Research and pilot-production laboratories need to etch deep trenches in silicon, one wafer at a time, alternating an etching and a coating gas. They need an inductively coupled plasma (ICP) etch system that one operator can load and run. The process chamber must not meet room air between wafers. The whole wafer face should be usable, and the photoresist must survive.

The system stands in existing clean rooms, and arrives through their doors. Sites supply 6 bar air, nitrogen, helium, cooling water, extraction and a backing pump with a KF40 flange. Gas lines end in 1/4 inch face-seal fittings. Wetted surfaces meet SF6, C4F8 and oxygen plasma.

The maker repairs its own systems for many years. It must hold the drawings of the chamber's machined parts and the high-vacuum pump's. Emergency stops are needed where wafers are loaded and at the controls; each must remove RF power and shut off the process gases.

| Target or limit | Value |
|---|---|
| Yearly volume | 30 systems |
| Wafer | 150 mm x 0.675 mm, flat 57.5 mm |
| Etch rate, bare silicon | at least 1.5 µm/min |
| Wafer temperature | at most 100 °C |
| Base pressure | at most 1 x 10⁻⁶ mbar |
| Process pressure | 15 to 80 mTorr at 200 sccm SF6 |
| Process gases | at least 4 |
| Height of the part opened for cleaning | at most 1,550 mm |
| Doorway, for each separate unit | 900 mm wide, 2,000 mm high |
| Heaviest separate unit | 400 kg |
| Mains | 400 V three-phase, 20 A |
| Room temperature | up to 30 °C |
| Parts and assembly cost | at most €180,000 |

---

**What the wafer and the gas ask for**

At 1.5 µm/min a bare 150 mm wafer loses 0.062 g of silicon a minute. Turned into SiF4, with all six fluorine atoms of each SF6 used, that needs about 33 sccm. Plasma uses gas far less completely, so I take flow controllers of 300 sccm.

Holding 200 sccm at 15 mTorr (2 Pa) means removing 0.34 Pa·m³/s, or 170 l/s at the chamber. The port and the pump must pass this.

I allow 300 W of bias power at the wafer. In vacuum, without contact cooling, even two black faces would have to reach about 350 °C to radiate that. The resist limit is 100 °C, so the wafer needs gas behind it and a force to hold it down.

**Units that pass the door**

One enclosure would weigh about 735 kg, by estimate. I split the system into a process module, an electronics rack, a load lock on its own cabinet, two gas cabinets and a purge panel. The load lock keeps room air out of the chamber.

In the module, the pump lies behind the chamber. Under it, the pump's 225 mm flange and the electrode's 164 mm bellows foot would need 389 mm side by side; the chamber's bore is 370 mm. Lying behind, the pump leaves the floor to the electrode and the top to the source.

**A chamber from one block**

The chamber is 420 x 410 x 300 mm, milled from a forged 6061 block. Less its main bore, it holds about 19 million mm³ of metal: 52 kg in aluminium, about 155 kg in stainless steel. The extra 100 kg would take the module from an estimated 315 kg past the 400 kg limit. A casting would need a pattern and carry a risk of pores; a block has neither, and suits 30 a year.

**Closing the slit without a pocket**

A flat gate outside the wall would leave the slit open to the plasma as a pocket. I use a ring that rises 66 mm into a cone in the chamber. It shuts the slit and lines the wall.

The ring keeps 0.5 mm from the cone. A bonded seal, squeezed from 2.5 to 2 mm, closes the gap. With the lock vented, air pushes on the 256 x 61 mm seal frame with about 1.6 kN. Four PTFE pads opposite bear this. Their creep eases the seal, and has to be worked out. The cone's slope is 13 in 80, or 0.16, steeper than PTFE's friction of about 0.1, so the ring lets go.

**Holding, cooling and lifting the wafer**

A clamp ring would cover the wafer's rim. An electrostatic chuck leaves the face free, with helium behind the wafer and a water-cooled aluminium platen below. The chuck is alumina, 146 mm across, so the wafer overhangs it by 2 mm and shields its edge.

The electrode needs only two heights, 100 mm apart. Air cylinders give these for less money than a motor and screw. The atmosphere pushes the bellows up with 1,240 N (mean diameter 125 mm). Two 50 mm cylinders push down with 2,360 N at 6 bar. Three pins rise 18 mm above the chuck and lift the wafer 5 mm off the transfer blade's pocket.

**A source that fluorine leaves alone**

Fluorine plasma eats quartz, so the source tube is alumina: 364 mm outside, 10 mm thick. The lid bears on an aluminium top ring, 0.3 mm clear of the tube. Pillars so carry the roughly 10 kN of air load, and endways the brittle tube bears little more than the squeeze of its seals.

The coil is one turn of silvered copper tube, estimated at 0.9 µH, or 77 ohm at 13.56 MHz. A series capacitance of about 150 pF cancels that, inside the tuning capacitor's 50 to 500 pF. Three close turns have up to nine times the inductance and would need about 17 pF, outside its range.

**Port, throttle and pump**

From the chamber's face to the pump's is 259 mm. Near base pressure the flow is molecular, and a 150 mm bore of that length passes nearly three times as much gas as a 100 mm bore. So that outgassing spoils the vacuum less, I choose ISO-F160.

A butterfly plate would stay in the bore. A pendulum plate swings 75° and clears the 150 mm bore by 13 mm. A spring-loaded ring seals on the shut plate. Air draws the ring back with 2,750 N against the spring's 2,000 N.

Since the maker must hold the pump's drawings, I design the pump and buy its motor and bearings. Six bladed stages and a drag stage turn at 36,000 rpm, which gives 358 m/s at the blade tips. The 7075 drag drum, taken as a free ring of 74 mm mean radius, sees about 220 MPa, against a cold yield of about 500 MPa. Blade roots, shrunk hub, heat and fatigue must be worked out before release. Magnetic bearings need no grease for the etch gas to attack, and nitrogen sweeps them.

**Gases, power and stops**

Each gas cabinet holds three gas sticks, six in all. A welded steel deck parts the gas from the electronics above it.

Two stop buttons, on the rack and on the lock's front, drop a safety relay. This cuts the contactor that feeds both RF generators, and the 24 V of the gas valves, which spring shut.

Three fans cool the rack. An estimated 275 m³/h carries off 1.4 kW with a rise of 15 K.

**Making thirty a year**

- Steel frames are sawn from tube and welded. Covers and panels are laser-cut and folded, with bends of one thickness inside radius in most sheets. Only the rack's louvred sides go to a turret press.
- The rack and lock corner posts are one aluminium extrusion that serves as bezel, post and panel rail. A system uses 10 m, so 300 m a year share one hollow-section die.
- Most round vacuum parts are turned. Pump blades, the gate's seal groove and the chamber's ports go to a five-axis mill.
- Alumina parts are fired, then ground where they seal or fit.
- Bought: generators, vacuum capacitors, cylinders, gauges, gas sticks, angle valves, magnetic bearings and pump motor.

**Order of assembly**

1. Weld the frame; fit feet and castors.
2. Build gate, electrode, lift and bias match on the floor flange. Fit this into the chamber from below on two dowels, then set the chamber in the frame.
3. Bolt on spool, valve, service box, pump and foreline.
4. Stack the source, matching box and coil; fit screens, covers, gauges and lid.
5. Fill the rack, lock and gas cabinets, then close their sides.

**Check against the brief**

| Target | Verdict |
|---|---|
| 30 a year | To be tested in production; the processes need few special tools |
| Wafer 150 mm | Met: edge ring pocket 151 mm, blade pocket 150.4 mm, chuck 2 mm inside the wafer all round |
| 1.5 µm/min | To be tested; 2 to 3 estimated |
| Wafer at most 100 °C | To be tested |
| 1 x 10⁻⁶ mbar | To be tested; 3 x 10⁻⁷ estimated |
| 15 to 80 mTorr at 200 sccm | To be tested; the manometer reads to 100 mTorr |
| Four gases | Met: six |
| Height 1,550 mm | Met: 1,385 mm over the lid's screws, 1,399 mm with the feet screwed out |
| Doorway | Met: module about 645 mm wide over gauge and valve actuator; rack 1,807 mm high |
| 400 kg | To be tested; the module is estimated at 315 kg |
| 400 V, 20 A | To be tested; 6 kW is 8.7 A if the phases balance; the load on the fullest, with the generator's 8 A on one phase, has to be worked out |
| Room at 30 °C | To be tested; rack air should reach about 45 °C |
| €180,000 | Not costed, which must be done before release; air cylinders, folded sheet and processes with few special tools serve it |
| Drawings held | Met for the machined parts; open for the pump's motor and bearings: suppliers must release their drawings, or the maker must say that it can do without |
| Emergency stops | Both places provided; shut-off to be tested |
| SF6, C4F8 and oxygen plasma | To be tested |
| No room air between wafers | To be tested; the load lock provides for it |
| Deep trenches by alternating gases | To be tested |
| One operator | To be tested; the lock's lid is counterbalanced |
| Whole face usable, resist survives | Nothing covers the face; evenness and resist loss to be tested |
| Site connections | Missed for nitrogen and helium, which enter by 4 mm push-in fittings that the site's lines don't fit; met by KF40 at the end of the foreline and 1/4 inch face seals at the process gas inlets. Both other inlets must become 1/4 inch face seals before release; how these sit in the purge panel's floor and the service panel, and join the 4 mm hoses, has to be worked out. Whether the 4 mm air fitting, 10 mm water hoses and duct stubs suit the sites has to be asked |

I accept these weak spots, except the trapped air and the points left open:

- The gate and its seal come out only downward, with the floor flange.
- The two viewport windows are quartz, which fluorine slowly eats, so they must be renewed; how thin they may get has to be worked out.
- One water loop serves platen, coil and pump. It saves circuits, but copper and aluminium share the water, which needs an inhibitor. The sites must be asked whether their water may carry one; if not, a closed loop is needed.
- After a stop, the lift and gate cylinders stand on trapped air behind check valves. If it escapes, electrode or gate can move and crush a hand. Safe repair is so far missed: before release both need a mechanical lock that is set from outside and holds at any height, and their cylinders need hand bleed valves, opened only once the lock is set. Where the locks grip, and how a hand reaches them, has to be worked out. The gate's rods run straight from cylinder into chamber, with no bare length to clamp. The lift, its weight left out, can push up with 3,220 N: 1,240 N from the bellows and 1,980 N from air on the cylinders' rod sides.
- The gas-switching valves are in the cabinets, so each change of gas must travel the whole line. The delay is to be tested; if it is too long, the valves must move to the chamber.
- Designing a pump for 30 systems a year is costly. The standard flange leaves a bought pump possible if the maker gives up that requirement.

The model still has the push-in fittings for nitrogen and helium, and still lacks the mechanical locks and hand bleed valves for the lift and gate.

design.py (build123d, millimetres) builds the pieces and their assembly, and ends with product, the parts list, where each made piece names the folder of its shop programs. Its other words: bodies: what moves as one, the first standing still; joins: how the copies of a body hold; joints: a tree, each at 0 in the pose drawn; stops: copies that meet at the end of a range; loops: pins that close a linkage; springs: their two ends; order: each copy with the way it comes from, and how far; show: about six seconds of the product at work; along: threaded on before the wire is fixed; yearly: how many are made in a year; spec: the ratings, loads, sizes and flows of such a product; drives: what moves each axis; tools: tool points with their payload; harnesses: wires and cables with their ends, holds and runs, cut to length. Part 1 of 13:

FILE: design.py
"""Inductively coupled plasma etch system: process module, load lock, electronics rack, purge panel and two gas cabinets."""
import math
from functools import cache
from itertools import groupby

from build123d import *


# The chamber's axis is the origin. The slit is at the front, the pump at the rear; left and right are as seen from the front.
UP, DOWN, FRONT, REAR, LEFT, RIGHT = (0, 0, 1), (0, 0, -1), (-1, 0, 0), (1, 0, 0), (0, 1, 0), (0, -1, 0)
SIDES = (1, -1)  # left, right
CUT = Mode.SUBTRACT

STEEL, SHEET, STAINLESS = "mild steel S235", "steel DC01", "stainless steel 316L"
AL, AL_SHEET, AL_PROFILE, AL_HARD = "aluminium 6061-T6", "aluminium 5052-H32", "aluminium 6063-T6", "aluminium 7075-T6"
ALUMINA, PEEK, TAN = "ceramic Al2O3", "PEEK", "#b9a98a plastic"
PALE, GREY, WHITE, IVORY, BEIGE = "#d6d7d9 paint", "#b2b3b1 paint", "#eeeff2 paint", "#d5d5cc paint", "#c6c5aa paint"
BARE, BRIGHT, ANODISED, CAST, BLACK, CREAM = "aluminium", "stainless steel", "#77756c anodised aluminium", "#96938f anodised aluminium", "black plastic", "#e9dcae plastic"

# Stock
SKIN, PANEL, GAUGE, SCREEN_T, FASCIA, PLATE = 1.21, 1.52, 1.9, 2.28, 3.04, 4.76
TUBE, RAIL_H, TUBE_WALL, LIGHT_TUBE, LIGHT_WALL, CLEAT, BAR_W = 50.8, 38.1, 3, 25.4, 2, 12.7, 38.1
GAS_TUBE, GAS_WALL, GAS_BEND = 6.35, 0.9, 15
STRAP_T, FOIL_T, BOOT_L = 1.52, 0.3, 36
EDGE_BREAK = 0.25  # on cut edges that a hand meets
CORD, CORD_GROOVE, CORD_DEPTH = 4, 6, 3  # a D-section seal is squeezed 25%, and fills 79% of its groove

# Chamber
CHAMBER_X, CHAMBER_Y, CHAMBER_CUT = 210, 205, 60  # half length, half width, cut rear corners
CHAMBER_Z, CHAMBER_TOP, CHAMBER_EDGE = 835, 1135, 0.5
BORE_R, THROAT_R, SEAT_Z, SEAT_H = 185, 172, 1020, 80  # the cone between the two bores is the gate's seat
SLIT_W, SLIT_H, SLIT_Z, SLIT_EDGE = 242, 47, 1060, 0.5
VIEW_Z, VIEW_BORE, PORT_Z, PORT_BORE, PORT_L = 1056, 36, 1064, 22, 38
INLET_Z = 925

# Frame and covers
BASE_Z, FRAME_FRONT, FRAME_REAR = 52, -212, 968
BASE_TOP, RAIL_Y, FRAME_Y = BASE_Z + RAIL_H, CHAMBER_Y + TUBE / 2, CHAMBER_Y + TUBE
FRONT_POST_X, FRONT_POST_TOP, REAR_POST_X, PUMP_POST_X = -130, 990, 245, 762
BEARER, BEARER_BOLT_R = 31.75, 238
TOP_RAIL_X, TOP_RAIL_Z = 565, 690
KNEE_L, KNEE_H = 95, 70
FEET_X, FRONT_FEET_Y, CASTORS_X, PAD_T = (-114, 420, 632, 870), 178, (-45, 520, 770), 9.53
STUD_TOP = 66  # the feet's studs stand in the rails, and can be screwed out by 14
COVER_FRONT, COVER_REAR, COVER_SEAM, COVER_TOP, COVER_BEVEL = -162, 222, 836, 1005, 58
SERVICE_Y, SERVICE_CORNER, SERVICE_CUT, SERVICE_TOP = 250, 480, 55, 785
SERVICE_FRONT, SERVICE_REAR = REAR_POST_X + TUBE / 2, SERVICE_CORNER + SERVICE_CUT
PIPE_Y, PIPE_PITCH, PIPE_LOW, UNION_Z, UNION_L = -270, 38, 128, 866, 44

# Source and matching box
SCREEN_Z, SCREEN_TOP, FOOT_R, FOOT_TOP = 1158, 1370, 230, 1171
SCREEN_PLAN = [(-245, 107), (-115, 250), (70, 250), (250, 160)]  # outside corners of the left half
SCREEN_SEAM = 54
TUBE_R, TUBE_Z, TUBE_TOP = 182, 1150, 1364
RING_R, RING_FLANGE_R, RING_Z, RING_TOP, PILLAR_R, RING_HOLE_R = 208, 228, 1352, 1371, 218, 197
GAS_ANGLE = -60  # where the gas rises to the lid
LID_R, LID_T, LID_PLUG = 203, 9, 20
COIL_R, COIL_TUBE, COIL_WALL, COIL_BEND, COIL_LEAD_Y, COIL_END = 193, 9.525, 1.2, 25, 25, 350
MATCH_FRONT, MATCH_Y = SCREEN_PLAN[-1]
MATCH_REAR, MATCH_SEAM = 645, 567

# Vacuum capacitors of both matching networks
CAP_AXIS, CAP_D, CAP_L, CAP_NECK, CAP_TURNS, CAP_MOTOR_X, CAP_PLATE = 55, 64, 88, 22, 10, 145, 9.53
CAP_Y, COIL_NETWORK_X, BIAS_NETWORK_X, BULKHEAD_W, BULKHEAD_H = 51, 330, -91, 196, 126
TAB_Z = 2 * CAP_AXIS  # the tune capacitor's output, over the box's floor
COIL_Z = SCREEN_Z + SCREEN_T + TAB_Z + COIL_TUBE / 2
BOARD_L, BOARD_W, BOARD_T, BOARD_Z = 184, 48, 1.6, 101

# Electrode, lift and slit gate
WAFER_D, WAFER_T, WAFER_FLAT, CHUCK_FLAT = 150, 0.675, 57.5, 67.3  # the chuck's flat, from its centre: the wafer overhangs by 2 there as all round
CHUCK_D, CHUCK_TOP, CHUCK_Z, PLATEN_Z, UNDERPLATE_Z, INSULATOR_Z, BOWL_Z, STEM_TOP = 146, 1045, 1039, 1013, 1007, 995, 980, 970
PLATEN_R, BOWL_R, STEM_D, STEM_BORE, FEED_R, FEED_ROD = 90, 106, 101.6, 84, 35, 7.938
FLOOR_R, FLOOR_BOLT_R, FLOOR_Z, BELLOWS_Z, CARRIAGE_TOP, CARRIAGE_T = 222, 210, 815, 847, 545, 19.05
LIFT_STROKE, LIFT_X, GUIDE_Y, GUIDE_D = 100, 135, 128, 20
PIN_STROKE, PIN_R, PIN_D, SPIDER_Z, PIN_FLANGE_Z = 20, 16, 3, 984, 959
GATE_STROKE, GATE_ROD_Y, GATE_BORE_R, GATE_GAP, GATE_CLEAR = 66, 175, 165, 0.5, 1  # the gap to its seat when shut, and to the bore on the way
PISTON_D, GATE_ROD_D, GATE_GROOVE_W, GATE_GROOVE_DEPTH, GATE_SQUEEZE = 50, 16, 3, 1.5, 0.5
BIAS_L, BIAS_W, BIAS_H = 300, 212, 135

# Pendulum valve and turbopump
PUMP_Z, VALVE_X, VALVE_BODY, VALVE_COVER, VALVE_FLOOR = 938, 385, 55, 25, 41
ISO_R, ISO_BORE_R, ISO_BOLT_R, ISO_T, ISO_RECESS, NECK_R = 112.5, 76.5, 100, 16, 4.5, 75  # ISO-F160
RING_WEB = 3.9  # ISO and KF centring rings
PIVOT, SWING, LEVER_OFFSET, DISC_R, DISC_T = (-138, -35), 75, 45, 85, 9
PISTON_R, NOSE_R, PISTON_STEP, GLAND_L, GLAND_NUT, GLAND_THREAD, RING_STROKE = 90, 81.5, 33, 15, 7, 184, 3  # the sealing ring
ACTUATOR_FACE, ACTUATOR_AXIS, ACTUATOR_D, ACTUATOR_L = -192, -45, 96, 152
CASE_R, CASE_L, PUMP_R, PUMP_L, PUMP_COVER_T, FORELINE_AT, FORELINE_FLAT = 106, 158, 118, 345, 12, 218, 108
STAGES, STAGE_PITCH, STACK_Z, BLADE_R, HUB_R = 6, 14, 76, 95, 50
KF = {16: (30, 17.2, 19.05), 25: (40, 26.2, 28), 40: (55, 41.2, 44.45)}  # outside, recess, tube

# Racks
RACK_W, RACK_D, RACK_Z, PLINTH_H, CAP_H, RECESS = 600, 780, 88, 50, 24, 58
UNIT, RACK_PANEL, RACK_HOLES, RACK_OPENING, HOLE_STEP = 44.45, 482.6, 465, 450.6, 15.875  # rack 19, with three holes to a unit
RACK_UNITS, LOCK_UNITS = 37, 19  # the top one is behind the brow
FIELD_Z = RACK_Z + PLINTH_H
RACK_AT = Pos(100, 885, 0)
LOCK_AT = Pos(-1330, -685, 0)
LOCK_W, LOCK_FRONT, LOCK_SEAM, LOCK_LID_H, LOCK_BRIDGE, LOCK_CORNER, LOCK_WALL, ARM_STROKE = 410, 80, 1092, 48, 71, 45, 20, 400
LOCK_OVERHANG = 15  # the docking face stands proud of the cabinet, which so clears the module's frame and covers

# Gas cabinets and purge panel
GAS_L, GAS_W, GAS_H, GAS_LOW, GAS_MID, GAS_MID_H = 750, 310, 1405, 100, 1078, 44.45
GAS_AT = [Pos(440, 2030, 0), Pos(390, 2572, 0) * Rot(0, 0, 180)]
PURGE_W, PURGE_H, PURGE_D, PURGE_Z, PURGE_DOOR, STAND_Y = 400, 600, 210, 260, 18, 160
PURGE_AT = Pos(130, 1575, 0)


# ---------------------------------------------------------------- places

def on(origin, z=UP, x=None):
    """A place on a face: z points out of it; on an upright face y points up."""
    return Location(Plane(origin, x_dir=x or (REAR if abs(z[2]) == 1 else Vector(UP).cross(Vector(z))), z_dir=z))


def level(z):
    return Pos(0, 0, z)


def polar(r, angle, centre=(0, 0)):
    return centre[0] + r * math.cos(math.radians(angle)), centre[1] + r * math.sin(math.radians(angle))


def circle(r, n, start=0.0):
    return [polar(r, start + 360 * k / n) for k in range(n)]


def corners(w, h, x=0.0, y=0.0):
    return [(x + i * w / 2, y + j * h / 2) for i in SIDES for j in SIDES]


def row(n, pitch, x=0.0, y=0.0):
    return [(x + (k - (n - 1) / 2) * pitch, y) for k in range(n)]


def honeycomb(pitch, r):
    """The spots of a 60 degree pattern that lie within a radius."""
    steps = range(-math.ceil(1.2 * r / pitch), math.ceil(1.2 * r / pitch) + 1)
    grid = [(pitch * (i + j % 2 / 2), pitch * j * math.sin(math.radians(60))) for i in steps for j in steps]
    return [q for q in grid if math.hypot(*q) < r]


def spread(faces, spots):
    """A place at each spot of each face."""
    return [face * Pos(*spot) for face in listed(faces) for spot in spots]


def within(frames, places):
    return [frame * place for frame in listed(frames) for place in listed(places)]


def listed(thing):
    return thing if isinstance(thing, list) else [thing]


FLIP, TURN_OVER = Rot(180, 0, 0), Rot(0, 180, 0)


# ---------------------------------------------------------------- features, used inside BuildPart

def block(x0, x1, y0, y1, z0, z1, mode=Mode.ADD):
    with Locations(((x0 + x1) / 2, (y0 + y1) / 2, (z0 + z1) / 2)):
        Box(abs(x1 - x0), abs(y1 - y0), abs(z1 - z0), mode=mode)


def rounds(d, z0, z1, spots=((0, 0),), face=Pos(), mode=Mode.ADD):
    """Cylinders from z0 to z1 at the spots of one face or several."""
    with Locations(*[place * level((z0 + z1) / 2) for place in spread(face, spots)]):
        Cylinder(d / 2, abs(z1 - z0), mode=mode)


def bores(d, z0, z1, spots=((0, 0),), face=Pos()):
    rounds(d, z0, z1, spots, face, CUT)


def raised(sketch, z0, z1, face=Pos(), mode=Mode.ADD):
    extrude((face * level(z0)) * sketch, z1 - z0, dir=Plane(face).z_dir, mode=mode)


def pads(w, h, r, z0, z1, spots=((0, 0),), face=Pos(), mode=Mode.ADD):
    """Rectangles with corner radius r."""
    with BuildSketch() as s:
        with Locations(*spots):
            RectangleRounded(w, h, r) if r else Rectangle(w, h)
    raised(s.sketch, z0, z1, face, mode)


def windows(w, h, r, z0, z1, spots=((0, 0),), face=Pos()):
    pads(w, h, r, z0, z1, spots, face, CUT)


def hexagon(flats, z0, z1, face=Pos(), mode=Mode.ADD):
    with BuildSketch() as s:
        RegularPolygon(flats / 2, 6, major_radius=False)
    raised(s.sketch, z0, z1, face, mode)


def outline(points):
    """A sketch through corners (x, y) or (x, y, radius)."""
    with BuildSketch() as s:
        with BuildLine():
            Polyline(*[q[:2] for q in points], close=True)
        make_face()
        for q in points:
            if len(q) > 2 and q[2]:
                fillet(s.vertices().sort_by_distance((*q[:2], 0))[0], q[2])
    return s.sketch


def prism(points, z0, z1, face=Pos(), mode=Mode.ADD):
    raised(outline(points), z0, z1, face, mode)


def turned(profile, face=Pos(), mode=Mode.ADD):
    """A profile of (radius, z) revolved about the face's z."""
    revolve((face * Location(Plane.XZ)) * outline(profile), Axis(face.position, Plane(face).z_dir), mode=mode)


def sleeve(d, bore, z0, z1, face=Pos(), mode=Mode.ADD):
    turned([(bore / 2, z0), (d / 2, z0), (d / 2, z1), (bore / 2, z1)], face, mode)


def belt(circles):
    """The sketch that a taut belt draws round circles (x, y, radius), taken anticlockwise."""
    pairs = list(zip(circles, circles[1:] + circles[:1]))
    normals = [math.degrees(math.atan2(b[1] - a[1], b[0] - a[0]) - math.acos((a[2] - b[2]) / math.dist(a[:2], b[:2]))) for a, b in pairs]
    with BuildSketch() as s:
        with BuildLine():
            for k, (a, b) in enumerate(pairs):
                wrap = (normals[k] - normals[k - 1]) % 360
                ThreePointArc(*[polar(a[2], normals[k - 1] + wrap * f, a) for f in (0, 0.5, 1)])
                Line(polar(a[2], normals[k], a), polar(b[2], normals[k], b))
        make_face()
    return s.sketch


def beside(path, gap):
    """The open path that runs gap to the left of this one."""
    headings = [math.degrees(math.atan2(b[1] - a[1], b[0] - a[0])) for a, b in zip(path, path[1:])]
    turns = [(b - a + 180) % 360 - 180 for a, b in zip(headings[:1] + headings, headings + headings[-1:])]
    return [polar(gap / math.cos(math.radians(turn / 2)), heading + turn / 2 + 90, q) for q, heading, turn in zip(path, headings[:1] + headings, turns)]


def folded(path, t, z0, z1, face=Pos(), radius=None):
    """Sheet on the left of a path, bent to an inside radius of one thickness unless another is given."""
    lefts = [(b[0] - a[0]) * (c[1] - b[1]) > (b[1] - a[1]) * (c[0] - b[0]) for a, b, c in zip(path, path[1:], path[2:])]
    near = [(*q, r) for q, r in zip(path, [0, *((radius or t) + t * left for left in lefts), 0])]
    far = [(*q, r) for q, r in zip(beside(path, t), [0, *((radius or t) + t * (not left) for left in lefts), 0])]
    prism(near + far[::-1], z0, z1, face)


def tray(w, h, t, left=(), right=(), top=(), bottom=(), radius=None):
    """A panel of w x h outside, from z = 0 to t, with flanges bent toward -z. Each side lists its legs: an outside length, or (length, angle)."""
    legs = [[leg if isinstance(leg, tuple) else (leg, 90) for leg in side] for side in (right, top, left, bottom)]
    edges = (w / 2, h / 2, w / 2, h / 2)
    flats = [edge - ((radius or t) + t + 0.2 if side else 0) for edge, side in zip(edges, legs)]
    block(-flats[2], flats[0], -flats[3], flats[1], 0, t)
    for k, side in enumerate(legs):
        path, heading = [(flats[k] - 1, -t), (edges[k], -t)], 0
        for length, angle in side:
            heading += angle
            path.append(polar(length, heading, path[-1]))
        if side:
            folded(path, t, -flats[k - 1], flats[(k + 1) % 4], Rot(0, 0, 90 * k) * Rot(-90, 0, 0), radius)


def pan(w, h, t, leg, angle=90, radius=None):
    """A tray with the same flange all round; square flanges run on past their bends and close the corners."""
    tray(w, h, t, *[[(leg, angle)]] * 4, radius)
    if angle == 90:
        for x, y, turn in ((w / 2, h / 2, 0), (h / 2, w / 2, 90)):
            pads(t, 2 * (y - t - 0.2), 0, t - leg, -(radius or t) - t / 2, row(2, 2 * x - t), Rot(0, 0, turn))


def break_edges(p, outside=UP):
    """Chamfers the cut edges of a sheet's skin that faces this way, round its bends too. Round holes stay square."""
    skin = [max((face for face in p.faces() if face.normal_at().dot(Vector(outside)) > 0.99), key=lambda face: face.area)]
    for face in skin:
        skin += [other for other in p.faces() if other not in skin
                 and any(edge in other.edges() and other.normal_at(edge @ 0.5).dot(face.normal_at(edge @ 0.5)) > 0.999 for edge in face.edges())]
    edges = [edge for face in skin for edge in face.edges() if not edge.is_closed]
    chamfer([edge for edge in edges if edges.count(edge) == 1], EDGE_BREAK)


def break_ends(p):
    """Chamfers the rims of a sawn length that lies along z."""
    chamfer([edge for face in p.faces() if abs(face.normal_at().Z) > 0.1 for edge in face.edges()], EDGE_BREAK)


def box_tube(w, h, wall, length):
    """Rectangular tube along z, about its middle."""
    pads(w, h, wall * 1.5, -length / 2, length / 2)
    windows(w - 2 * wall, h - 2 * wall, wall / 2, -length / 2, length / 2)


def tubing(path, d, wall):
    with BuildSketch(Plane(path @ 0, z_dir=path % 0)) as s:
        Circle(d / 2)
        if wall:
            Circle(d / 2 - wall, mode=CUT)
    sweep(s.sketch, path)


def bent(start, heading, toward, *moves):
    """The centre line of a bent wire or tube. A move is a length to feed, or (angle, radius) toward the side, the other way if negative."""
    at, way, normal = Vector(start), Vector(heading), Vector(heading).cross(Vector(toward))
    with BuildLine(mode=Mode.PRIVATE) as line:
        for move in moves:
            if isinstance(move, tuple):
                pivot = Axis(at + normal.cross(way) * math.copysign(move[1], move[0]), normal)
                edge = ThreePointArc(*[Vertex(*at).rotate(pivot, move[0] * f).center() for f in (0, 0.5, 1)])
            else:
                edge = Line(at, at + way * move)
            at, way = edge @ 1, edge % 1
    return line.wire()


def pipe(points, d=GAS_TUBE, wall=GAS_WALL, radius=GAS_BEND):
    with BuildLine() as line:
        FilletPolyline(*points, radius=radius)
    tubing(line.wire(), d, wall)


def kf_flange(size, face, length, bore=None):
    """A KF flange whose front is the face, on a tube that runs length behind it."""
    outside, recess, tube = (v / 2 for v in KF[size])
    r = bore / 2 if bore else tube - 2
    turned([(recess, 0), (outside, 0), (outside, -3), (tube, -3 - (outside - tube) * math.tan(math.radians(15))), (tube, -length), (r, -length), (r, -2.5), (recess, -2.5)], face)


# ---------------------------------------------------------------- the list of pieces

PIECES, PLACES, MAKERS, SETS, SCREWS, SEALS, WITHDRAWAL, TERMINALS = {}, {}, {}, {}, {}, {}, {}, {}
BUS_PLUG = "pluggable 3.81 4"  # 24 V and RS-485
INLETS = {"C13": (25.4, 17.4, 17), "C19": (34.4, 27.4, 18), "D-sub 9": (18, 9, 6), "D-sub 15": (26, 9, 6), BUS_PLUG: (16.4, 11.4, 6)}  # IEC 60320 and others: width, height, depth
PITCH = {2.5: 0.45, 3: 0.5, 4: 0.7, 5: 0.8, 6: 1, 8: 1.25, 10: 1.5, 12: 1.75}
CLEARANCE = {2.5: 2.9, 3: 3.4, 4: 4.5, 5: 5.5, 6: 6.6, 8: 9, 10: 11}
SCREW_KINDS = {"ISO4762": "Cap screw", "ISO4026": "Set screw", "ISO7045": "Pan head screw", "ISO7380": "Button head screw"}
CAP_HEAD = {3: (5.5, 2.5), 4: (7, 3), 5: (8.5, 4), 6: (10, 5), 8: (13, 6), 10: (16, 8)}  # diameter, key
ROUND_HEAD = {"ISO7380": {3: (5.7, 1.65), 4: (7.6, 2.2), 5: (9.5, 2.75), 6: (10.5, 3.3)}, "ISO7045": {2.5: (5, 2.1), 3: (5.6, 2.4), 4: (8, 3.1), 5: (9.5, 3.7), 6: (12, 4.6)}}  # diameter, height


def enter(name, at, entry):
    def keep(maker):
        PIECES[name], PLACES[name], MAKERS[name] = entry, listed(at), maker
        return maker
    return keep


def made(name, material, finish, at, **more):
    """Enters a made piece with the places of its copies."""
    return enter(name, at, {"folder": name.lower().replace(" ", "_"), "material": material, "finish": finish, **more})


def bought(name, what, finish, grams, at, tapped=None, **more):
    """Enters a bought piece; tapped names the screws that go into it."""
    if tapped:
        d, length, grip, _ = SCREWS[tapped]
        own = [listed(at)[0].inverse() * place for place in PLACES[tapped][:len(PLACES[tapped]) // len(listed(at))]]
        more["threads"] = more.get("threads", []) + [thread(d, -grip, -length - 3 * PITCH[d], False, face=place) for place in own]
    return enter(name, at, {"bought": what, "finish": finish, "grams": grams, **more})


def standard_set(name, piece, at, entry, maker):
    """Enters the copies of a standard part that do one job, under that job's name; one size is one piece, whatever it does."""
    before, PLACES[name] = PLACES.get(piece, []), listed(at)
    SETS[name] = [f"{piece}-{len(before) + k + 1}" for k in range(len(PLACES[name]))]
    enter(piece, before + PLACES[name], entry)(maker)


def thread(d, z0, z1, male=True, pitch=None, face=Pos()):
    ends = [[round(v, 3) for v in (face * level(z)).position] for z in (z0, z1)]
    return {"male": male, "d": d, "pitch": pitch or PITCH[d], "from": ends[0], "to": ends[1]}


@cache
def make_screw(standard, d, length):
    with BuildPart() as p:
        rounds(d, -length, 0)
        if standard == "ISO4762":
            rounds(CAP_HEAD[d][0], 0, d)
            hexagon(CAP_HEAD[d][1], 0.45 * d, d, mode=CUT)
        elif standard == "ISO4026":
            hexagon(d / 2, -0.5 * d, 0, mode=CUT)
        else:
            across, high = ROUND_HEAD[standard][d]
            turned([(0, 0), (across / 2, 0), (across / 2, high * (0.45 if standard == "ISO7045" else 0.25)), (across * 0.29, high), (0, high)])
            if standard == "ISO7380":
                hexagon(0.62 * d, 0.35 * high, high, mode=CUT)
            else:
                windows(d, d / 4, 0, 0.4 * high, high)
                windows(d / 4, d, 0, 0.4 * high, high)
    return p.part


def screws(name, size, grip, faces, spots=((0, 0),), sunk=0.0, **more):
    """Enters a set of screws at the spots of faces. grip: what they pass through under the head; sunk: the depth of their counterbore."""
    standard, metric = size.split(" M")
    d, length = map(float, metric.split("x"))
    SCREWS[name] = d, length, grip, sunk
    piece = f"{SCREW_KINDS[standard]} M{metric} {more.get('material', '')}".strip()
    standard_set(name, piece, within(spread(faces, spots), level(-sunk)), {"bought": size, "finish": BRIGHT, **more}, lambda: make_screw(standard, d, length))
    WITHDRAWAL.update(dict.fromkeys(SETS[name], length + sunk + 2))


def near(part, piece, name, reach):
    """The places of name's copies that lie at any copy of the piece, in the piece's coordinates."""
    box, found = part.part.bounding_box(optimal=False), {}
    for place in within([at.inverse() for at in PLACES[piece]], PLACES[name]):
        if all(lo - reach < v < hi + reach for lo, v, hi in zip(box.min, place.position, box.max)):
            found.setdefault(tuple(round(v + 0.001, 1) for v in place.position), place)
    return list(found.values())


def drill(part, piece, clear=(), tapped=(), grooves=()):
    """Clearance holes and tapped holes for the named screws, and grooves for the named O-rings."""
    for name in clear:
        d, length, grip, sunk = SCREWS[name]
        places = near(part, piece, name, length)
        bores(CLEARANCE[d], -grip, 0, face=places)
        if sunk:
            bores(CAP_HEAD[d][0] + 1, 0, sunk, face=places)
    for name in tapped:
        d, length, grip, _ = SCREWS[name]
        bores(d, -length - 3 * PITCH[d], -grip, face=near(part, piece, name, length))
    for name in grooves:
        bore, cord = SEALS[name]
        for place in near(part, piece, name, 1):
            sleeve(bore + 2.8 * cord, bore + 0.2 * cord, -0.38 * cord, 0.38 * cord, place, CUT)


def ports(name, face, **roles):
    """Enters what is wired on a face of a bought unit: a plug, or the number and pitch of terminals, with its spot."""
    TERMINALS.setdefault(name, {}).update({role: (by, face * Pos(x, y)) for role, (by, x, y) in roles.items()})


def sockets(name):
    for by, place in TERMINALS[name].values():
        if by in INLETS:
            w, h, deep = INLETS[by]
            windows(w, h, 0, -deep, 0, face=place)
            pads(2, 4, 0, -deep, 0, row(3, w / 3.6), place)
        elif by == "mould":  # the plug of the unit's own cable
            rounds(20, 0, BOOT_L, face=place)
        else:
            bores(0.6 * by[1], -6, 0, row(*by), place)


def snap_in_case(name, w, h, deep, t, proud):
    """A case that is pushed into its cut-out until two catches spring out behind the panel."""
    pads(w - 0.4, h - 0.4, 0, -deep, 0)
    pads(w + 5, h + 5, 1.5, 0, proud)
    sockets(name)
    prism([(-w / 2 - 0.5, -t), (w / 2 + 0.5, -t), (w / 2 - 1, -t - 8), (1 - w / 2, -t - 8)], -4, 4, on((0, 0, 0), RIGHT))


def make_o_ring(bore, cord):
    with BuildPart() as p:
        Torus((bore + cord) / 2, cord / 2)
    return p.part


def seals(name, bore, cord, at):
    standard_set(name, f"O-ring seal {bore:g}x{cord:g}", at, {"bought": f"ORING {bore:g}x{cord:g}", "material": "rubber FKM"}, lambda: make_o_ring(bore, cord))


def o_ring(name, bore, cord, faces):
    """Enters O-rings in grooves under the faces, squeezed by 24% and stretched onto the inner wall."""
    SEALS[name] = bore, cord
    seals(name, bore, cord, within(faces, level(-0.38 * cord)))


def make_cord_seal(band, cord):
    """A D-section as high as it is wide, standing on its flat side."""
    with BuildPart() as p:
        raised(band, 0, cord)
        fillet(p.edges().group_by(Axis.Z)[-1], cord / 2 - 0.05)
    return p.part


def make_ring(d, bore, length, lead_in=0):
    with BuildPart() as p:
        sleeve(d, bore, 0, length)
        if lead_in:
            chamfer(p.edges().filter_by(GeomType.CIRCLE), lead_in)
    return p.part


def make_lock_nut(d, flats, high):
    with BuildPart() as p:
        hexagon(flats, 0, high)
        bores(d, 0, high)
    return p.part


def lock_nut(name, d, pitch, flats, grams, at):
    """Enters thin nuts that stand on the places, behind a panel."""
    bought(name, f"lock nut M{d} x {pitch:g}", BRIGHT, grams, at, threads=[thread(d, 0, 5, False, pitch)])(lambda: make_lock_nut(d, flats, 5))


def make_union(tube, hose, d, grip):
    with BuildPart() as p:
        sleeve(d, tube, -grip, 0)
        sleeve(d - 3, hose - 1.5, 0, grip)
        sleeve(d, hose - 1.5, grip, 2 * grip)
    return p.part


def union(name, tube, hose, d, grip, at):
    """Enters reducing unions on the ends of tubes; the hose goes in two grips further on."""
    bought(name, f"reducing compression union, tube {tube:g} to hose {hose:g}, PVDF", "white plastic", d // 2, at)(lambda: make_union(tube, hose, d, grip))


def make_tube(w, h, wall, length, piece=None, **holes):
    with BuildPart() as p:
        box_tube(w, h, wall, length)
        break_ends(p)
        drill(p, piece, **holes)
    return p.part


def make_plate(w, h, t, r=0, piece=None, **holes):
    with BuildPart() as p:
        pads(w, h, r, 0, t)
        drill(p, piece, **holes)
    return p.part


def make_deburred_plate(w, h, t, r, piece, **holes):
    with BuildPart() as p:
        add(make_plate(w, h, t, r, piece, **holes))
        break_edges(p)
    return p.part


def make_board(length, width, hole=None, holes=()):
    with BuildPart() as p:
        pads(length, width, 0, 0, BOARD_T)
        if hole:
            bores(hole, 0, BOARD_T, holes)
    return p.part


def copies(name):
    shape = MAKERS[name]()
    return [place * shape for place in PLACES[name]]


# ---------------------------------------------------------------- process module: frame

BASE_MID, TOP_MID, TOP_RAIL_TOP, REAR_POST_TOP = BASE_Z + RAIL_H / 2, TOP_RAIL_Z + TUBE / 2, TOP_RAIL_Z + TUBE, CHAMBER_Z - BEARER


def side_rails(x0, x1, z):
    return [on(((x0 + x1) / 2, s * RAIL_Y, z), (s, 0, 0), (0, s, 0)) for s in SIDES]


def rail_ends(x0, x1, z):
    return [on((x - e * TUBE / 2, s * RAIL_Y, z), (e, s, 0)) for s in SIDES for x, e in ((x0, -1), (x1, 1))]


def posts(x, top):
    return [on((x, s * RAIL_Y, (BASE_TOP + top) / 2), UP, (s, 0, 0)) for s in SIDES]


def make_mitred_tube(h, length, mitres=(45, 45)):
    """The side toward -x is the long one."""
    start, finish = (length / 2 - TUBE * math.tan(math.radians(angle)) for angle in mitres)
    with BuildPart() as sawn:
        prism([(-TUBE / 2, -length / 2), (TUBE / 2, -start), (TUBE / 2, finish), (-TUBE / 2, length / 2)], -h / 2, h / 2, Rot(90, 0, 0))
        chamfer([edge for edge in sawn.edges() if abs(edge.center().X) < 1], EDGE_BREAK)
    with BuildPart() as p:
        box_tube(TUBE, h, TUBE_WALL, length)
        add(sawn.part, mode=Mode.INTERSECT)
    return p.part


def stud_holes(part, piece):
    bores(14, 0, TUBE_WALL, face=near(part, piece, "Foot stud", 1))


@made("Base rail", STEEL, PALE, side_rails(FRAME_FRONT, FRAME_REAR, BASE_MID))
def make_base_rail():
    with BuildPart() as p:
        add(make_mitred_tube(RAIL_H, FRAME_REAR - FRAME_FRONT))
        stud_holes(p, "Base rail")
    return p.part


@made("Base rail cap", STEEL, PALE, rail_ends(FRAME_FRONT, FRAME_REAR, BASE_MID))
def make_base_rail_cap():
    return make_plate(69, RAIL_H - 1, GAUGE, 4)


@made("Base cross rail", STEEL, PALE, [on((x, 0, BASE_MID), LEFT) for x in (FRAME_FRONT + TUBE / 2, REAR_POST_X, SERVICE_REAR - TUBE / 2, FRAME_REAR - TUBE / 2)])
def make_base_cross_rail():
    with BuildPart() as p:
        box_tube(TUBE, RAIL_H, TUBE_WALL, 2 * CHAMBER_Y)
        break_ends(p)
        stud_holes(p, "Base cross rail")
    return p.part


@made("Front post", STEEL, PALE, posts(FRONT_POST_X, FRONT_POST_TOP))
def make_front_post():
    with BuildPart() as p:
        box_tube(TUBE, TUBE, TUBE_WALL, FRONT_POST_TOP - BASE_TOP)
        break_ends(p)
        bores(20, 5, TUBE, face=near(p, "Front post", "Chamber side bolt", 1))  # for the bolts and their key
        bores(10, -TUBE_WALL, 0, face=near(p, "Front post", "Cover switch", 1))
        bores(20, -TUBE, TUBE_WALL - TUBE, face=near(p, "Front post", "Cover switch", 1))
        drill(p, "Front post", clear=["Chamber side bolt"], tapped=["Lower cover screw", "Upper cover screw"])
    return p.part


@made("Rear post", STEEL, GREY, [Pos(REAR_POST_X, s * RAIL_Y, (BASE_TOP + REAR_POST_TOP) / 2) for s in SIDES])
def make_rear_post():
    return make_tube(TUBE, TUBE, TUBE_WALL, REAR_POST_TOP - BASE_TOP, "Rear post", tapped=["Lower cover screw", "Service skin screw"])


BEARER_ANGLE = math.degrees(math.atan2(RAIL_Y, REAR_POST_X))
BEARER_AT = [Rot(0, 0, s * BEARER_ANGLE) * Pos(BEARER_BOLT_R, 0, REAR_POST_TOP) for s in SIDES]
screws("Chamber side bolt", "ISO4762 M10x20", TUBE_WALL, [on((FRONT_POST_X, s * (CHAMBER_Y + TUBE_WALL), 0), (0, s, 0)) for s in SIDES], [(0, 865), (0, 965)])
screws("Chamber bearer bolt", "ISO4762 M8x45", BEARER, within(BEARER_AT, FLIP))


@made("Chamber bearer", STEEL, GREY, BEARER_AT)
def make_chamber_bearer():
    with BuildPart() as p:
        block(-13, 118, -BEARER / 2, BEARER / 2, 0, BEARER)
        drill(p, "Chamber bearer", clear=["Chamber bearer bolt"])
    return p.part


@made("Pump post", STEEL, PALE, posts(PUMP_POST_X, TOP_RAIL_Z))
def make_pump_post():
    return make_tube(TUBE, TUBE, TUBE_WALL, TOP_RAIL_Z - BASE_TOP)


KNEE_SLOPE = math.degrees(math.atan2(KNEE_H, KNEE_L))
KNEE_CORNERS = [on((PUMP_POST_X + e * TUBE / 2, s * RAIL_Y, z), way, (e, 0, 0)) for z, way, e in ((BASE_TOP, UP, 1), (BASE_TOP, UP, -1), (TOP_RAIL_Z, DOWN, 1)) for s in SIDES]


@made("Knee", STEEL, PALE, within(KNEE_CORNERS, Pos(KNEE_L / 2, 0, KNEE_H / 2) * Rot(0, 90 + KNEE_SLOPE, 0) * Pos(TUBE / 2, 0, 0)))
def make_knee():
    """A length of frame tube, mitred to lie across the corner."""
    return make_mitred_tube(TUBE, math.hypot(KNEE_L, KNEE_H), (KNEE_SLOPE, 90 - KNEE_SLOPE))


@made("Top rail", STEEL, PALE, side_rails(TOP_RAIL_X, FRAME_REAR + 15, TOP_MID))
def make_top_rail():
    return make_mitred_tube(TUBE, FRAME_REAR + 15 - TOP_RAIL_X)


@made("Top rail cap", STEEL, PALE, rail_ends(TOP_RAIL_X, FRAME_REAR + 15, TOP_MID))
def make_top_rail_cap():
    return make_plate(69, TUBE - 1, GAUGE, 4)


@made("Top cross rail", STEEL, PALE, [on((x, 0, TOP_MID), LEFT) for x in (TOP_RAIL_X + TUBE / 2, FRAME_REAR + 15 - TUBE / 2)])
def make_top_cross_rail():
    return make_tube(TUBE, TUBE, TUBE_WALL, 2 * CHAMBER_Y)


PUMP_X = VALVE_X + VALVE_BODY + VALVE_COVER + RING_WEB
FORELINE_X, PUMP_END = PUMP_X + FORELINE_AT, PUMP_X + PUMP_L + PUMP_COVER_T


@made("Pump shelf", STEEL, GREY, Pos(PUMP_END, 0, TOP_RAIL_TOP - 6 - 6.35))
def make_pump_shelf():
    return make_deburred_plate(170, 2 * CHAMBER_Y, 6.35, 0, "Pump shelf", tapped=["Brace foot bolt", "Bond screw"])


FOOT_SPOTS = [(x, s * RAIL_Y) for x in FEET_X[::-1] for s in SIDES] + [(FRAME_FRONT + TUBE / 2, s * FRONT_FEET_Y) for s in SIDES]
CASTOR_SPOTS = [(x, s * RAIL_Y) for s in SIDES for x in CASTORS_X]
PAD_Z = BASE_Z - PAD_T
PLACES["Foot stud"] = spread(level(BASE_Z), FOOT_SPOTS)


@made("Foot bar", STEEL, PALE, [Pos(0, s * RAIL_Y, PAD_Z) for s in SIDES])
def make_foot_bar():
    """Stiffens the base rail, and takes its feet and castors."""
    with BuildPart() as p:
        block(FEET_X[0] - 20, FEET_X[-1] + 20, -BAR_W / 2, BAR_W / 2, 0, PAD_T)
        chamfer(p.edges().filter_by(Axis.X, reverse=True), EDGE_BREAK)
        bores(12, 0, PAD_T, [(x, 0) for x in FEET_X + CASTORS_X])
    return p.part


@made("Foot pad", STEEL, PALE, spread(level(PAD_Z), FOOT_SPOTS[-2:]))
def make_foot_pad():
    with BuildPart() as p:
        pads(36, 36, 4, 0, PAD_T)
        bores(12, 0, PAD_T)
    return p.part


def levelling_foot(d, height, lock_nut_top):
    turned([(0, 0), (d / 2, 0), (d / 2, 7, 3), (11, 17), (6, 18), (6, height), (0, height)])
    hexagon(19, lock_nut_top - 7, lock_nut_top)


@bought("Levelling foot", "levelling foot M12 with lock nut, base 70", "white plastic", 140, spread(Pos(), FOOT_SPOTS[:-4]), threads=[thread(12, PAD_Z, STUD_TOP)])
def make_levelling_foot():
    with BuildPart() as p:
        levelling_foot(70, STUD_TOP, PAD_Z)
    return p.part


@bought("Front foot", "levelling foot M12 with lock nut, base 45", "white plastic", 90, spread(Pos(), FOOT_SPOTS[-4:]), threads=PIECES["Levelling foot"]["threads"])
def make_front_foot():
    with BuildPart() as p:
        levelling_foot(45, STUD_TOP, PAD_Z)
    return p.part


def castor(wheel, width, drop, stem):
    """Hangs from z = 0; its axle lies drop below, trailing the stem."""
    axle = on((wheel / 4, 0, -drop), RIGHT)
    rounds(12, 0, stem)
    rounds(width + 12, -4, 0)
    for s in SIDES:
        prism([(-width / 3, -3), (width / 3, -3), (wheel / 4 + 8, -drop - 6, 4), (wheel / 4 - 8, -drop - 6, 4)], s * (width / 2 + 2) - 1, s * (width / 2 + 2) + 1, on((0, 0, 0), RIGHT))
    rounds(6, -width / 2 - 2, width / 2 + 2, face=axle)
    turned([(0, -width / 2), (wheel / 2, -width / 2, 3), (wheel / 2, width / 2, 3), (0, width / 2)], axle)


@bought("Castor", "low swivel castor with wheel 35 x 25, stem M12, 100 kg", "zinc steel", 95, spread(level(PAD_Z), CASTOR_SPOTS), threads=[thread(12, 0, 9)])
def make_castor():
    with BuildPart() as p:
        castor(35, 25, 23, 9)
    return p.part


# ---------------------------------------------------------------- process module: covers and service box

FRONT_COVER_X, LUG_Z, LUG_Y, SLOT_Z, SLOT_H = 2 - CHAMBER_X, (215, 713), 188, 137, 14
LOWER_H, LOWER_W = COVER_SEAM - BASE_TOP - 3, COVER_REAR + 14 - COVER_FRONT
LOWER_MID = BASE_TOP + 1 + LOWER_H / 2
UPPER_H, UPPER_W = COVER_TOP - COVER_SEAM, COVER_REAR - COVER_FRONT
INLET_X = [polar(PILLAR_R, GAS_ANGLE)[0] - k * PIPE_PITCH for k in (0, 1)]  # process gas, vent nitrogen
STAY = (138, 978)


def side_face(s, x, z, y=FRAME_Y):
    return on((x, s * y, z), (0, s, 0))


def handed(s, front, rear):
    """Flanges of a side panel, whose own x runs to the rear on the right side and to the front on the left."""
    return {"left": front, "right": rear} if s < 0 else {"left": rear, "right": front}


screws("Front cover screw", "ISO7380 M4x8", SKIN, on((FRONT_COVER_X - SKIN, 0, 0), FRONT), [(s * LUG_Y, z) for s in SIDES for z in LUG_Z])
screws("Lower cover screw", "ISO7380 M4x8", SKIN, [side_face(s, x, LOWER_MID + e * 325, FRAME_Y + SKIN) for s in SIDES for x in (FRONT_POST_X, COVER_REAR + 7) for e in SIDES])
screws("Upper cover screw", "ISO7380 M4x8", SKIN, [side_face(s, x, z, FRAME_Y + SKIN) for s in SIDES for x, z in ((FRONT_POST_X, 890), (FRONT_POST_X, 940), STAY)])


@made("Cover lug", STEEL, PALE, [on((FRONT_COVER_X, s * CHAMBER_Y, z), (0, 0, s)) for s in SIDES for z in LUG_Z])
def make_cover_lug():
    with BuildPart() as p:
        folded([(85, 0), (0, 0), (0, -52)], FASCIA, -12, 12)
        bores(10, -FASCIA, 0, face=near(p, "Cover lug", "Cover switch", 1))
        drill(p, "Cover lug", tapped=["Front cover screw"])
    return p.part


COVER_SWITCH_AT, COVER_SWITCH_L = [side_face(s, FRONT_POST_X, 260) for s in SIDES] + [on((FRONT_COVER_X, -165, LUG_Z[0]), FRONT)], 56


@bought("Cover switch", "safety plunger switch M10 x 1, 24 V 1 A, with leads", BRIGHT, 40, COVER_SWITCH_AT, threads=[thread(10, 0, -FASCIA, pitch=1)])
def make_cover_switch():
    """Its cover presses the plunger flush; with a cover off, the stop loop is open"""
    with BuildPart() as p:
        rounds(10, -FASCIA, 0)
        rounds(14, -COVER_SWITCH_L, -FASCIA)
        hexagon(15, -COVER_SWITCH_L, 5 - COVER_SWITCH_L)
        sleeve(6, 5, -2, 0, mode=CUT)
    return p.part


@bought("Cover stay", "hexagon spacer M4 x 50.8, male and female", BRIGHT, 18, [side_face(s, *STAY, CHAMBER_Y) for s in SIDES], threads=[thread(4, 0, -8), thread(4, TUBE, TUBE - 10, False)])
def make_cover_stay():
    with BuildPart() as p:
        hexagon(8, 0, TUBE)
        rounds(4, -8, 0)
        bores(4, TUBE - 10, TUBE)
    return p.part


@made("Front cover", SHEET, GREY, on((FRONT_COVER_X, 0, LOWER_MID), FRONT))
def make_front_cover():
    with BuildPart() as p:
        tray(2 * CHAMBER_Y + 5, LOWER_H, SKIN, left=[12], right=[12])
        windows(274, 68, 2, 0, SKIN, [(0, LOWER_H / 2)])  # clears the floor flange
        windows(260, SLOT_H, 2, 0, SKIN, [(0, SLOT_Z - LOWER_MID)])  # cables to the load lock
        drill(p, "Front cover", clear=["Front cover screw"])
        break_edges(p)
    return p.part


def lower_cover_at(s):
    return side_face(s, COVER_FRONT + LOWER_W / 2, LOWER_MID)


@made("Right lower cover", SHEET, GREY, lower_cover_at(-1))
def make_right_lower_cover():
    with BuildPart() as p:
        tray(LOWER_W, LOWER_H, SKIN, **handed(-1, [(COVER_BEVEL, 45)], []))
        windows(165, 44, 3, 0, SKIN, [(78 - COVER_FRONT - LOWER_W / 2, PIPE_LOW - LOWER_MID)])
        drill(p, "Right lower cover", clear=["Lower cover screw"])
        break_edges(p)
    return p.part


BULGE_W, BULGE_H, BULGE_LEG = 290, 600, 26


@made("Left lower cover", SHEET, GREY, lower_cover_at(1))
def make_left_lower_cover():
    with BuildPart() as p:
        tray(LOWER_W, LOWER_H, SKIN, **handed(1, [(COVER_BEVEL, 45)], []))
        windows(BULGE_W, BULGE_H, 10, 0, SKIN)
        drill(p, "Left lower cover", clear=["Lower cover screw"])
        break_edges(p)
    return p.part


@made("Cover bulge", SHEET, GREY, lower_cover_at(1) * level((BULGE_LEG + SKIN) * math.sin(math.radians(45))))
def make_cover_bulge():
    with BuildPart() as p:
        pan(BULGE_W, BULGE_H, SKIN, BULGE_LEG, 45)
        break_edges(p)
    return p.part


def upper_cover(s):
    tray(UPPER_W, UPPER_H, SKIN, top=[TUBE], **handed(s, [(COVER_BEVEL, 45)], [TUBE - 4]))
    ear = [(s * (UPPER_W / 2 + x), y) for x, y in ((-4, 4), (2, 4), (38, 40), (38, TUBE - SKIN), (-4, TUBE - SKIN))]
    prism(ear, UPPER_H / 2 - SKIN, UPPER_H / 2, Rot(-90, 0, 0))  # the top flange runs on over the bevel


@made("Right upper cover", SHEET, GREY, side_face(-1, COVER_FRONT + UPPER_W / 2, COVER_SEAM + UPPER_H / 2))
def make_right_upper_cover():
    with BuildPart() as p:
        upper_cover(-1)
        windows(20, 40, 4, 0, SKIN, [(x - COVER_FRONT - UPPER_W / 2, INLET_Z - 10 - COVER_SEAM - UPPER_H / 2) for x in INLET_X])
        drill(p, "Right upper cover", clear=["Upper cover screw"])
        break_edges(p)
    return p.part


@made("Left upper cover", SHEET, GREY, side_face(1, COVER_FRONT + UPPER_W / 2, COVER_SEAM + UPPER_H / 2))
def make_left_upper_cover():
    with BuildPart() as p:
        upper_cover(1)
        drill(p, "Left upper cover", clear=["Upper cover screw"])
        break_edges(p)
    return p.part


SERVICE_W, SERVICE_H, SERVICE_MID = SERVICE_CORNER - SERVICE_FRONT, SERVICE_TOP - BASE_TOP, (SERVICE_TOP + BASE_TOP) / 2
SERVICE_FACE = on((SERVICE_REAR + FASCIA, 0, 0), REAR)  # spots on it are (y, z)
GAS_BULKHEADS, WATER_COUPLINGS, AIR_BULKHEADS = [(-150, PIPE_LOW), (-110, PIPE_LOW)], [(y, 448) for y in (-150, -110, -12, 28)], [(y, z) for y in (75, 115) for z in (150, 205)] + [(115, 655)]
SERVICE_SOCKETS, EXTRACT = [(y, z) for z in (135, 180) for y in (-60, -20, 20)], (-145, 207)
HEATER_SOCKET, CHUCK_SOCKET, COAX_GLAND, FLOW_SWITCH, REGULATOR = (155, 205), (115, 370), (155, 290), (-61, 530), (10, 350)
screws("Service skin screw", "ISO4762 M5x12", GAUGE, on((SERVICE_FRONT + GAUGE, 0, 0), REAR), [(s * (RAIL_Y - 2), z) for s in SIDES for z in (230, 660)])
screws("Service panel screw", "ISO7380 M4x8", FASCIA, SERVICE_FACE, [(s * (SERVICE_Y - SERVICE_CUT - 15), SERVICE_MID + k * 310) for s in SIDES for k in (-1, 0, 1)])
screws("Service top screw", "ISO7380 M4x8", GAUGE, level(SERVICE_TOP + GAUGE), corners(SERVICE_W - 50, 2 * SERVICE_Y - 26, SERVICE_FRONT + SERVICE_W / 2))


def service_skin(p, name, s):
    tray(SERVICE_W, SERVICE_H, GAUGE, top=[22], **handed(s, [32], [(SERVICE_CUT * math.sqrt(2), 45), (24, 45)]))
    prism([(s * (SERVICE_W / 2 + x), y - SERVICE_H / 2) for x, y in ((1, -1), (-70, -1), (-6, 72), (1, 72))], -40, 5, mode=CUT)
    drill(p, name, clear=["Service skin screw"], tapped=["Service panel screw", "Service top screw"])
    break_edges(p)


@made("Right service skin", SHEET, GREY, side_face(-1, SERVICE_FRONT + SERVICE_W / 2, SERVICE_MID, SERVICE_Y - GAUGE))
def make_right_service_skin():
    with BuildPart() as p:
        service_skin(p, "Right service skin", -1)
    return p.part


@made("Left service skin", SHEET, GREY, side_face(1, SERVICE_FRONT + SERVICE_W / 2, SERVICE_MID, SERVICE_Y - GAUGE))
def make_left_service_skin():
    with BuildPart() as p:
        service_skin(p, "Left service skin", 1)
    return p.part


@made("Service panel", AL_SHEET, GREY, on((SERVICE_REAR, 0, SERVICE_MID), REAR))
def make_service_panel():
    with BuildPart() as p:
        pads(2 * (SERVICE_Y - SERVICE_CUT) - 4, SERVICE_H - 2, 2, 0, FASCIA)
        for d, spots in ((14, WATER_COUPLINGS + AIR_BULKHEADS), (14.2, GAS_BULKHEADS), (15, SERVICE_SOCKETS + [HEATER_SOCKET, CHUCK_SOCKET, COAX_GLAND]), (30, [FLOW_SWITCH, REGULATOR]), (32.2, [EXTRACT])):
            bores(d, 0, FASCIA, spots, Pos(0, -SERVICE_MID))
        drill(p, "Service panel", clear=["Service panel screw"], tapped=["Helium controller screw"])
    return p.part

@made("Service top", SHEET, GREY, Pos(SERVICE_FRONT, 0, SERVICE_TOP))
def make_service_top():
    rear, notch = SERVICE_W + SERVICE_CUT + FASCIA, PUMP_X - SERVICE_FRONT
    half = [(3, SERVICE_Y), (SERVICE_W + 1, SERVICE_Y), (rear, SERVICE_Y - SERVICE_CUT - 2)]
    with BuildPart() as p:
        prism([*half, *[(x, -y) for x, y in half[::-1]], (3, -196), (notch, -196, 5), (notch, 104, 5), (3, 104)], 0, GAUGE)  # the valve hangs through the notch
        bores(20, 0, GAUGE, [(notch + 20, -182)])
        drill(p, "Service top", clear=["Service top screw"])
    return p.part


def bulkhead(length, tube=GAS_TUBE, bore=4.6):
    """The body of a panel fitting, M14 x 1, with a socket for its tube behind."""
    rounds(14, -16, 0)
    hexagon(19, 0, 6)
    rounds(12.2, 6, length)
    bores(bore, -16, length)
    bores(tube, -16, -8)


BULKHEAD_THREAD = thread(14, 0, -16, pitch=1)


@bought("Water coupling", "bulkhead quick coupling for hose 10, push-in 6 behind, M14 x 1, with red sleeve", "#a02430 plastic", 70, spread(SERVICE_FACE, WATER_COUPLINGS), threads=[BULKHEAD_THREAD])
def make_water_coupling():
    with BuildPart() as p:
        turned([(6, 10), (15, 10), (15, 42, 3), (6, 42)])
        bulkhead(44, 6)
    return p.part


@bought("Air bulkhead", "bulkhead push-in fitting 4, M14 x 1", "chrome", 30, spread(SERVICE_FACE, AIR_BULKHEADS), threads=[BULKHEAD_THREAD])
def make_air_bulkhead():
    with BuildPart() as p:
        bulkhead(22, 4, 2.5)
    return p.part


@bought("Extract stub", "extract hose stub 50, M32 x 1.5", "#c9c93a plastic", 40, spread(SERVICE_FACE, [EXTRACT]), threads=[thread(32, 0, -10, pitch=1.5)])
def make_extract_stub():
    with BuildPart() as p:
        turned([(13, -10), (16, -10), (16, 0), (28, 0), (28, 6), (25, 6), (25, 32, 1), (22, 32), (22, 6), (13, 4)])
    return p.part


# ---------------------------------------------------------------- process module: gas lines

SOCKET_DEPTH, FITTING_L, LOW_UNION_Y = 8, 26, -222


@bought("Inlet fitting", "tube fitting 1/4, M10 x 1 with O-ring, 316L", BRIGHT, 30, [side_face(-1, x, INLET_Z, CHAMBER_Y) for x in INLET_X], threads=[thread(10, 0, -8, pitch=1)])
def make_inlet_fitting():
    with BuildPart() as p:
        rounds(10, -8, FITTING_L)
        hexagon(16, 0, 6)
        hexagon(14, 13, FITTING_L)
        bores(4.6, -8, FITTING_L)
        bores(GAS_TUBE, FITTING_L - SOCKET_DEPTH, FITTING_L)
    return p.part


@bought("Gas union", "tube union 1/4, double ferrule, 316L", BRIGHT, 55, [Pos(x, PIPE_Y, UNION_Z) for x in INLET_X])
def make_gas_union():
    with BuildPart() as p:
        rounds(12, -UNION_L / 2, UNION_L / 2)
        hexagon(16, -3, 3)
        bores(4.6, -UNION_L / 2, UNION_L / 2)
        for end in (Pos(), FLIP):
            hexagon(19, UNION_L / 2 - SOCKET_DEPTH, UNION_L / 2, end)
            bores(GAS_TUBE, UNION_L / 2 - SOCKET_DEPTH, UNION_L / 2, face=end)
    return p.part


GAS_VALVE_LEADS = on((0, 72, 0), LEFT)


@bought("Gas valve", "solenoid diaphragm valve 1/4, spring shut, 316L, 24 V 5 W", BRIGHT, 280, [on((x, LOW_UNION_Y, PIPE_LOW), RIGHT) for x in INLET_X])
def make_gas_valve():
    with BuildPart() as p:
        add(make_gas_union())
        pads(26, 26, 2, -12, 12)
        turned([(0, 0), (15, 0, 3), (15, -45), (9, -45), (9, -60), (0, -60)], GAS_VALVE_LEADS)
        bores(4.6, -12, 12)
    return p.part


UNION_STOP = UNION_L / 2 - SOCKET_DEPTH
PIPE_PATHS = {
    "Gas elbow": [(0, SOCKET_DEPTH - FITTING_L - CHAMBER_Y - PIPE_Y, 0), (0, 0, 0), (0, 0, UNION_Z + UNION_STOP - INLET_Z)],
    "Gas riser": [(0, LOW_UNION_Y - UNION_STOP - PIPE_Y, 0), (0, 0, 0), (0, 0, UNION_Z - UNION_STOP - PIPE_LOW)],
    **{name: [(0, UNION_STOP, 0), (0, y - LOW_UNION_Y, 0), (SERVICE_REAR + FASCIA - SOCKET_DEPTH - x, y - LOW_UNION_Y, 0)]
       for name, x, (y, _) in zip(("Gas supply pipe", "Vent supply pipe"), INLET_X, GAS_BULKHEADS)},
}


def make_gas_pipe(name):
    with BuildPart() as p:
        pipe(PIPE_PATHS[name])
    return p.part


@made("Gas elbow", STAINLESS, BRIGHT, [Pos(x, PIPE_Y, INLET_Z) for x in INLET_X])
def make_gas_elbow():
    return make_gas_pipe("Gas elbow")


@made("Gas riser", STAINLESS, BRIGHT, [Pos(x, PIPE_Y, PIPE_LOW) for x in INLET_X])
def make_gas_riser():
    return make_gas_pipe("Gas riser")


@made("Gas supply pipe", STAINLESS, BRIGHT, Pos(INLET_X[0], LOW_UNION_Y, PIPE_LOW))
def make_gas_supply_pipe():
    return make_gas_pipe("Gas supply pipe")


@made("Vent supply pipe", STAINLESS, BRIGHT, Pos(INLET_X[1], LOW_UNION_Y, PIPE_LOW))
def make_vent_supply_pipe():
    return make_gas_pipe("Vent supply pipe")


# ---------------------------------------------------------------- chamber, viewports and gauges

VIEW_AT = [side_face(s, 0, VIEW_Z, CHAMBER_Y) for s in SIDES]
PORT_AT = [on((CHAMBER_X - CHAMBER_CUT / 2, s * (CHAMBER_Y - CHAMBER_CUT / 2), PORT_Z), (1, s, 0)) for s in SIDES]
SLIT_AT, OUTLET_AT = on((-CHAMBER_X, 0, SLIT_Z), FRONT), on((CHAMBER_X, 0, PUMP_Z), REAR)
DOCK_HOLES = [(s * y, z) for s in SIDES for y, z in ((147, -4), (147, 60), (108, -115), (150, -115))]
LIFTING_HOLES = [(-184, s * 166) for s in SIDES]
GAS_SPOT = polar(PILLAR_R, GAS_ANGLE)
ISO_BOLTS = circle(ISO_BOLT_R, 8, 22.5)
WINDOW_D, WINDOW_T, CUSHION_T, FILTER_T = 52, 6, 0.5, 2
HEATER_SPOTS, HEATER_D, HEATER_HOLE, HEATER_L = [polar(FLOOR_BOLT_R, s * 45) for s in SIDES], 9.5, 9.8, 90
DOWEL_SPOTS, DOWEL_D, DOWEL_L, DOWEL_SEAT = [polar(FLOOR_BOLT_R, s * 135) for s in SIDES], 6, 16, 9
DOWEL_HOLE, DOWEL_SLOT, DOWEL_DEPTH = DOWEL_D + 0.03, (DOWEL_D + 0.05, DOWEL_D + 2), DOWEL_L - DOWEL_SEAT + 3  # the chamber takes one dowel in a hole, the other in a slot that points at it
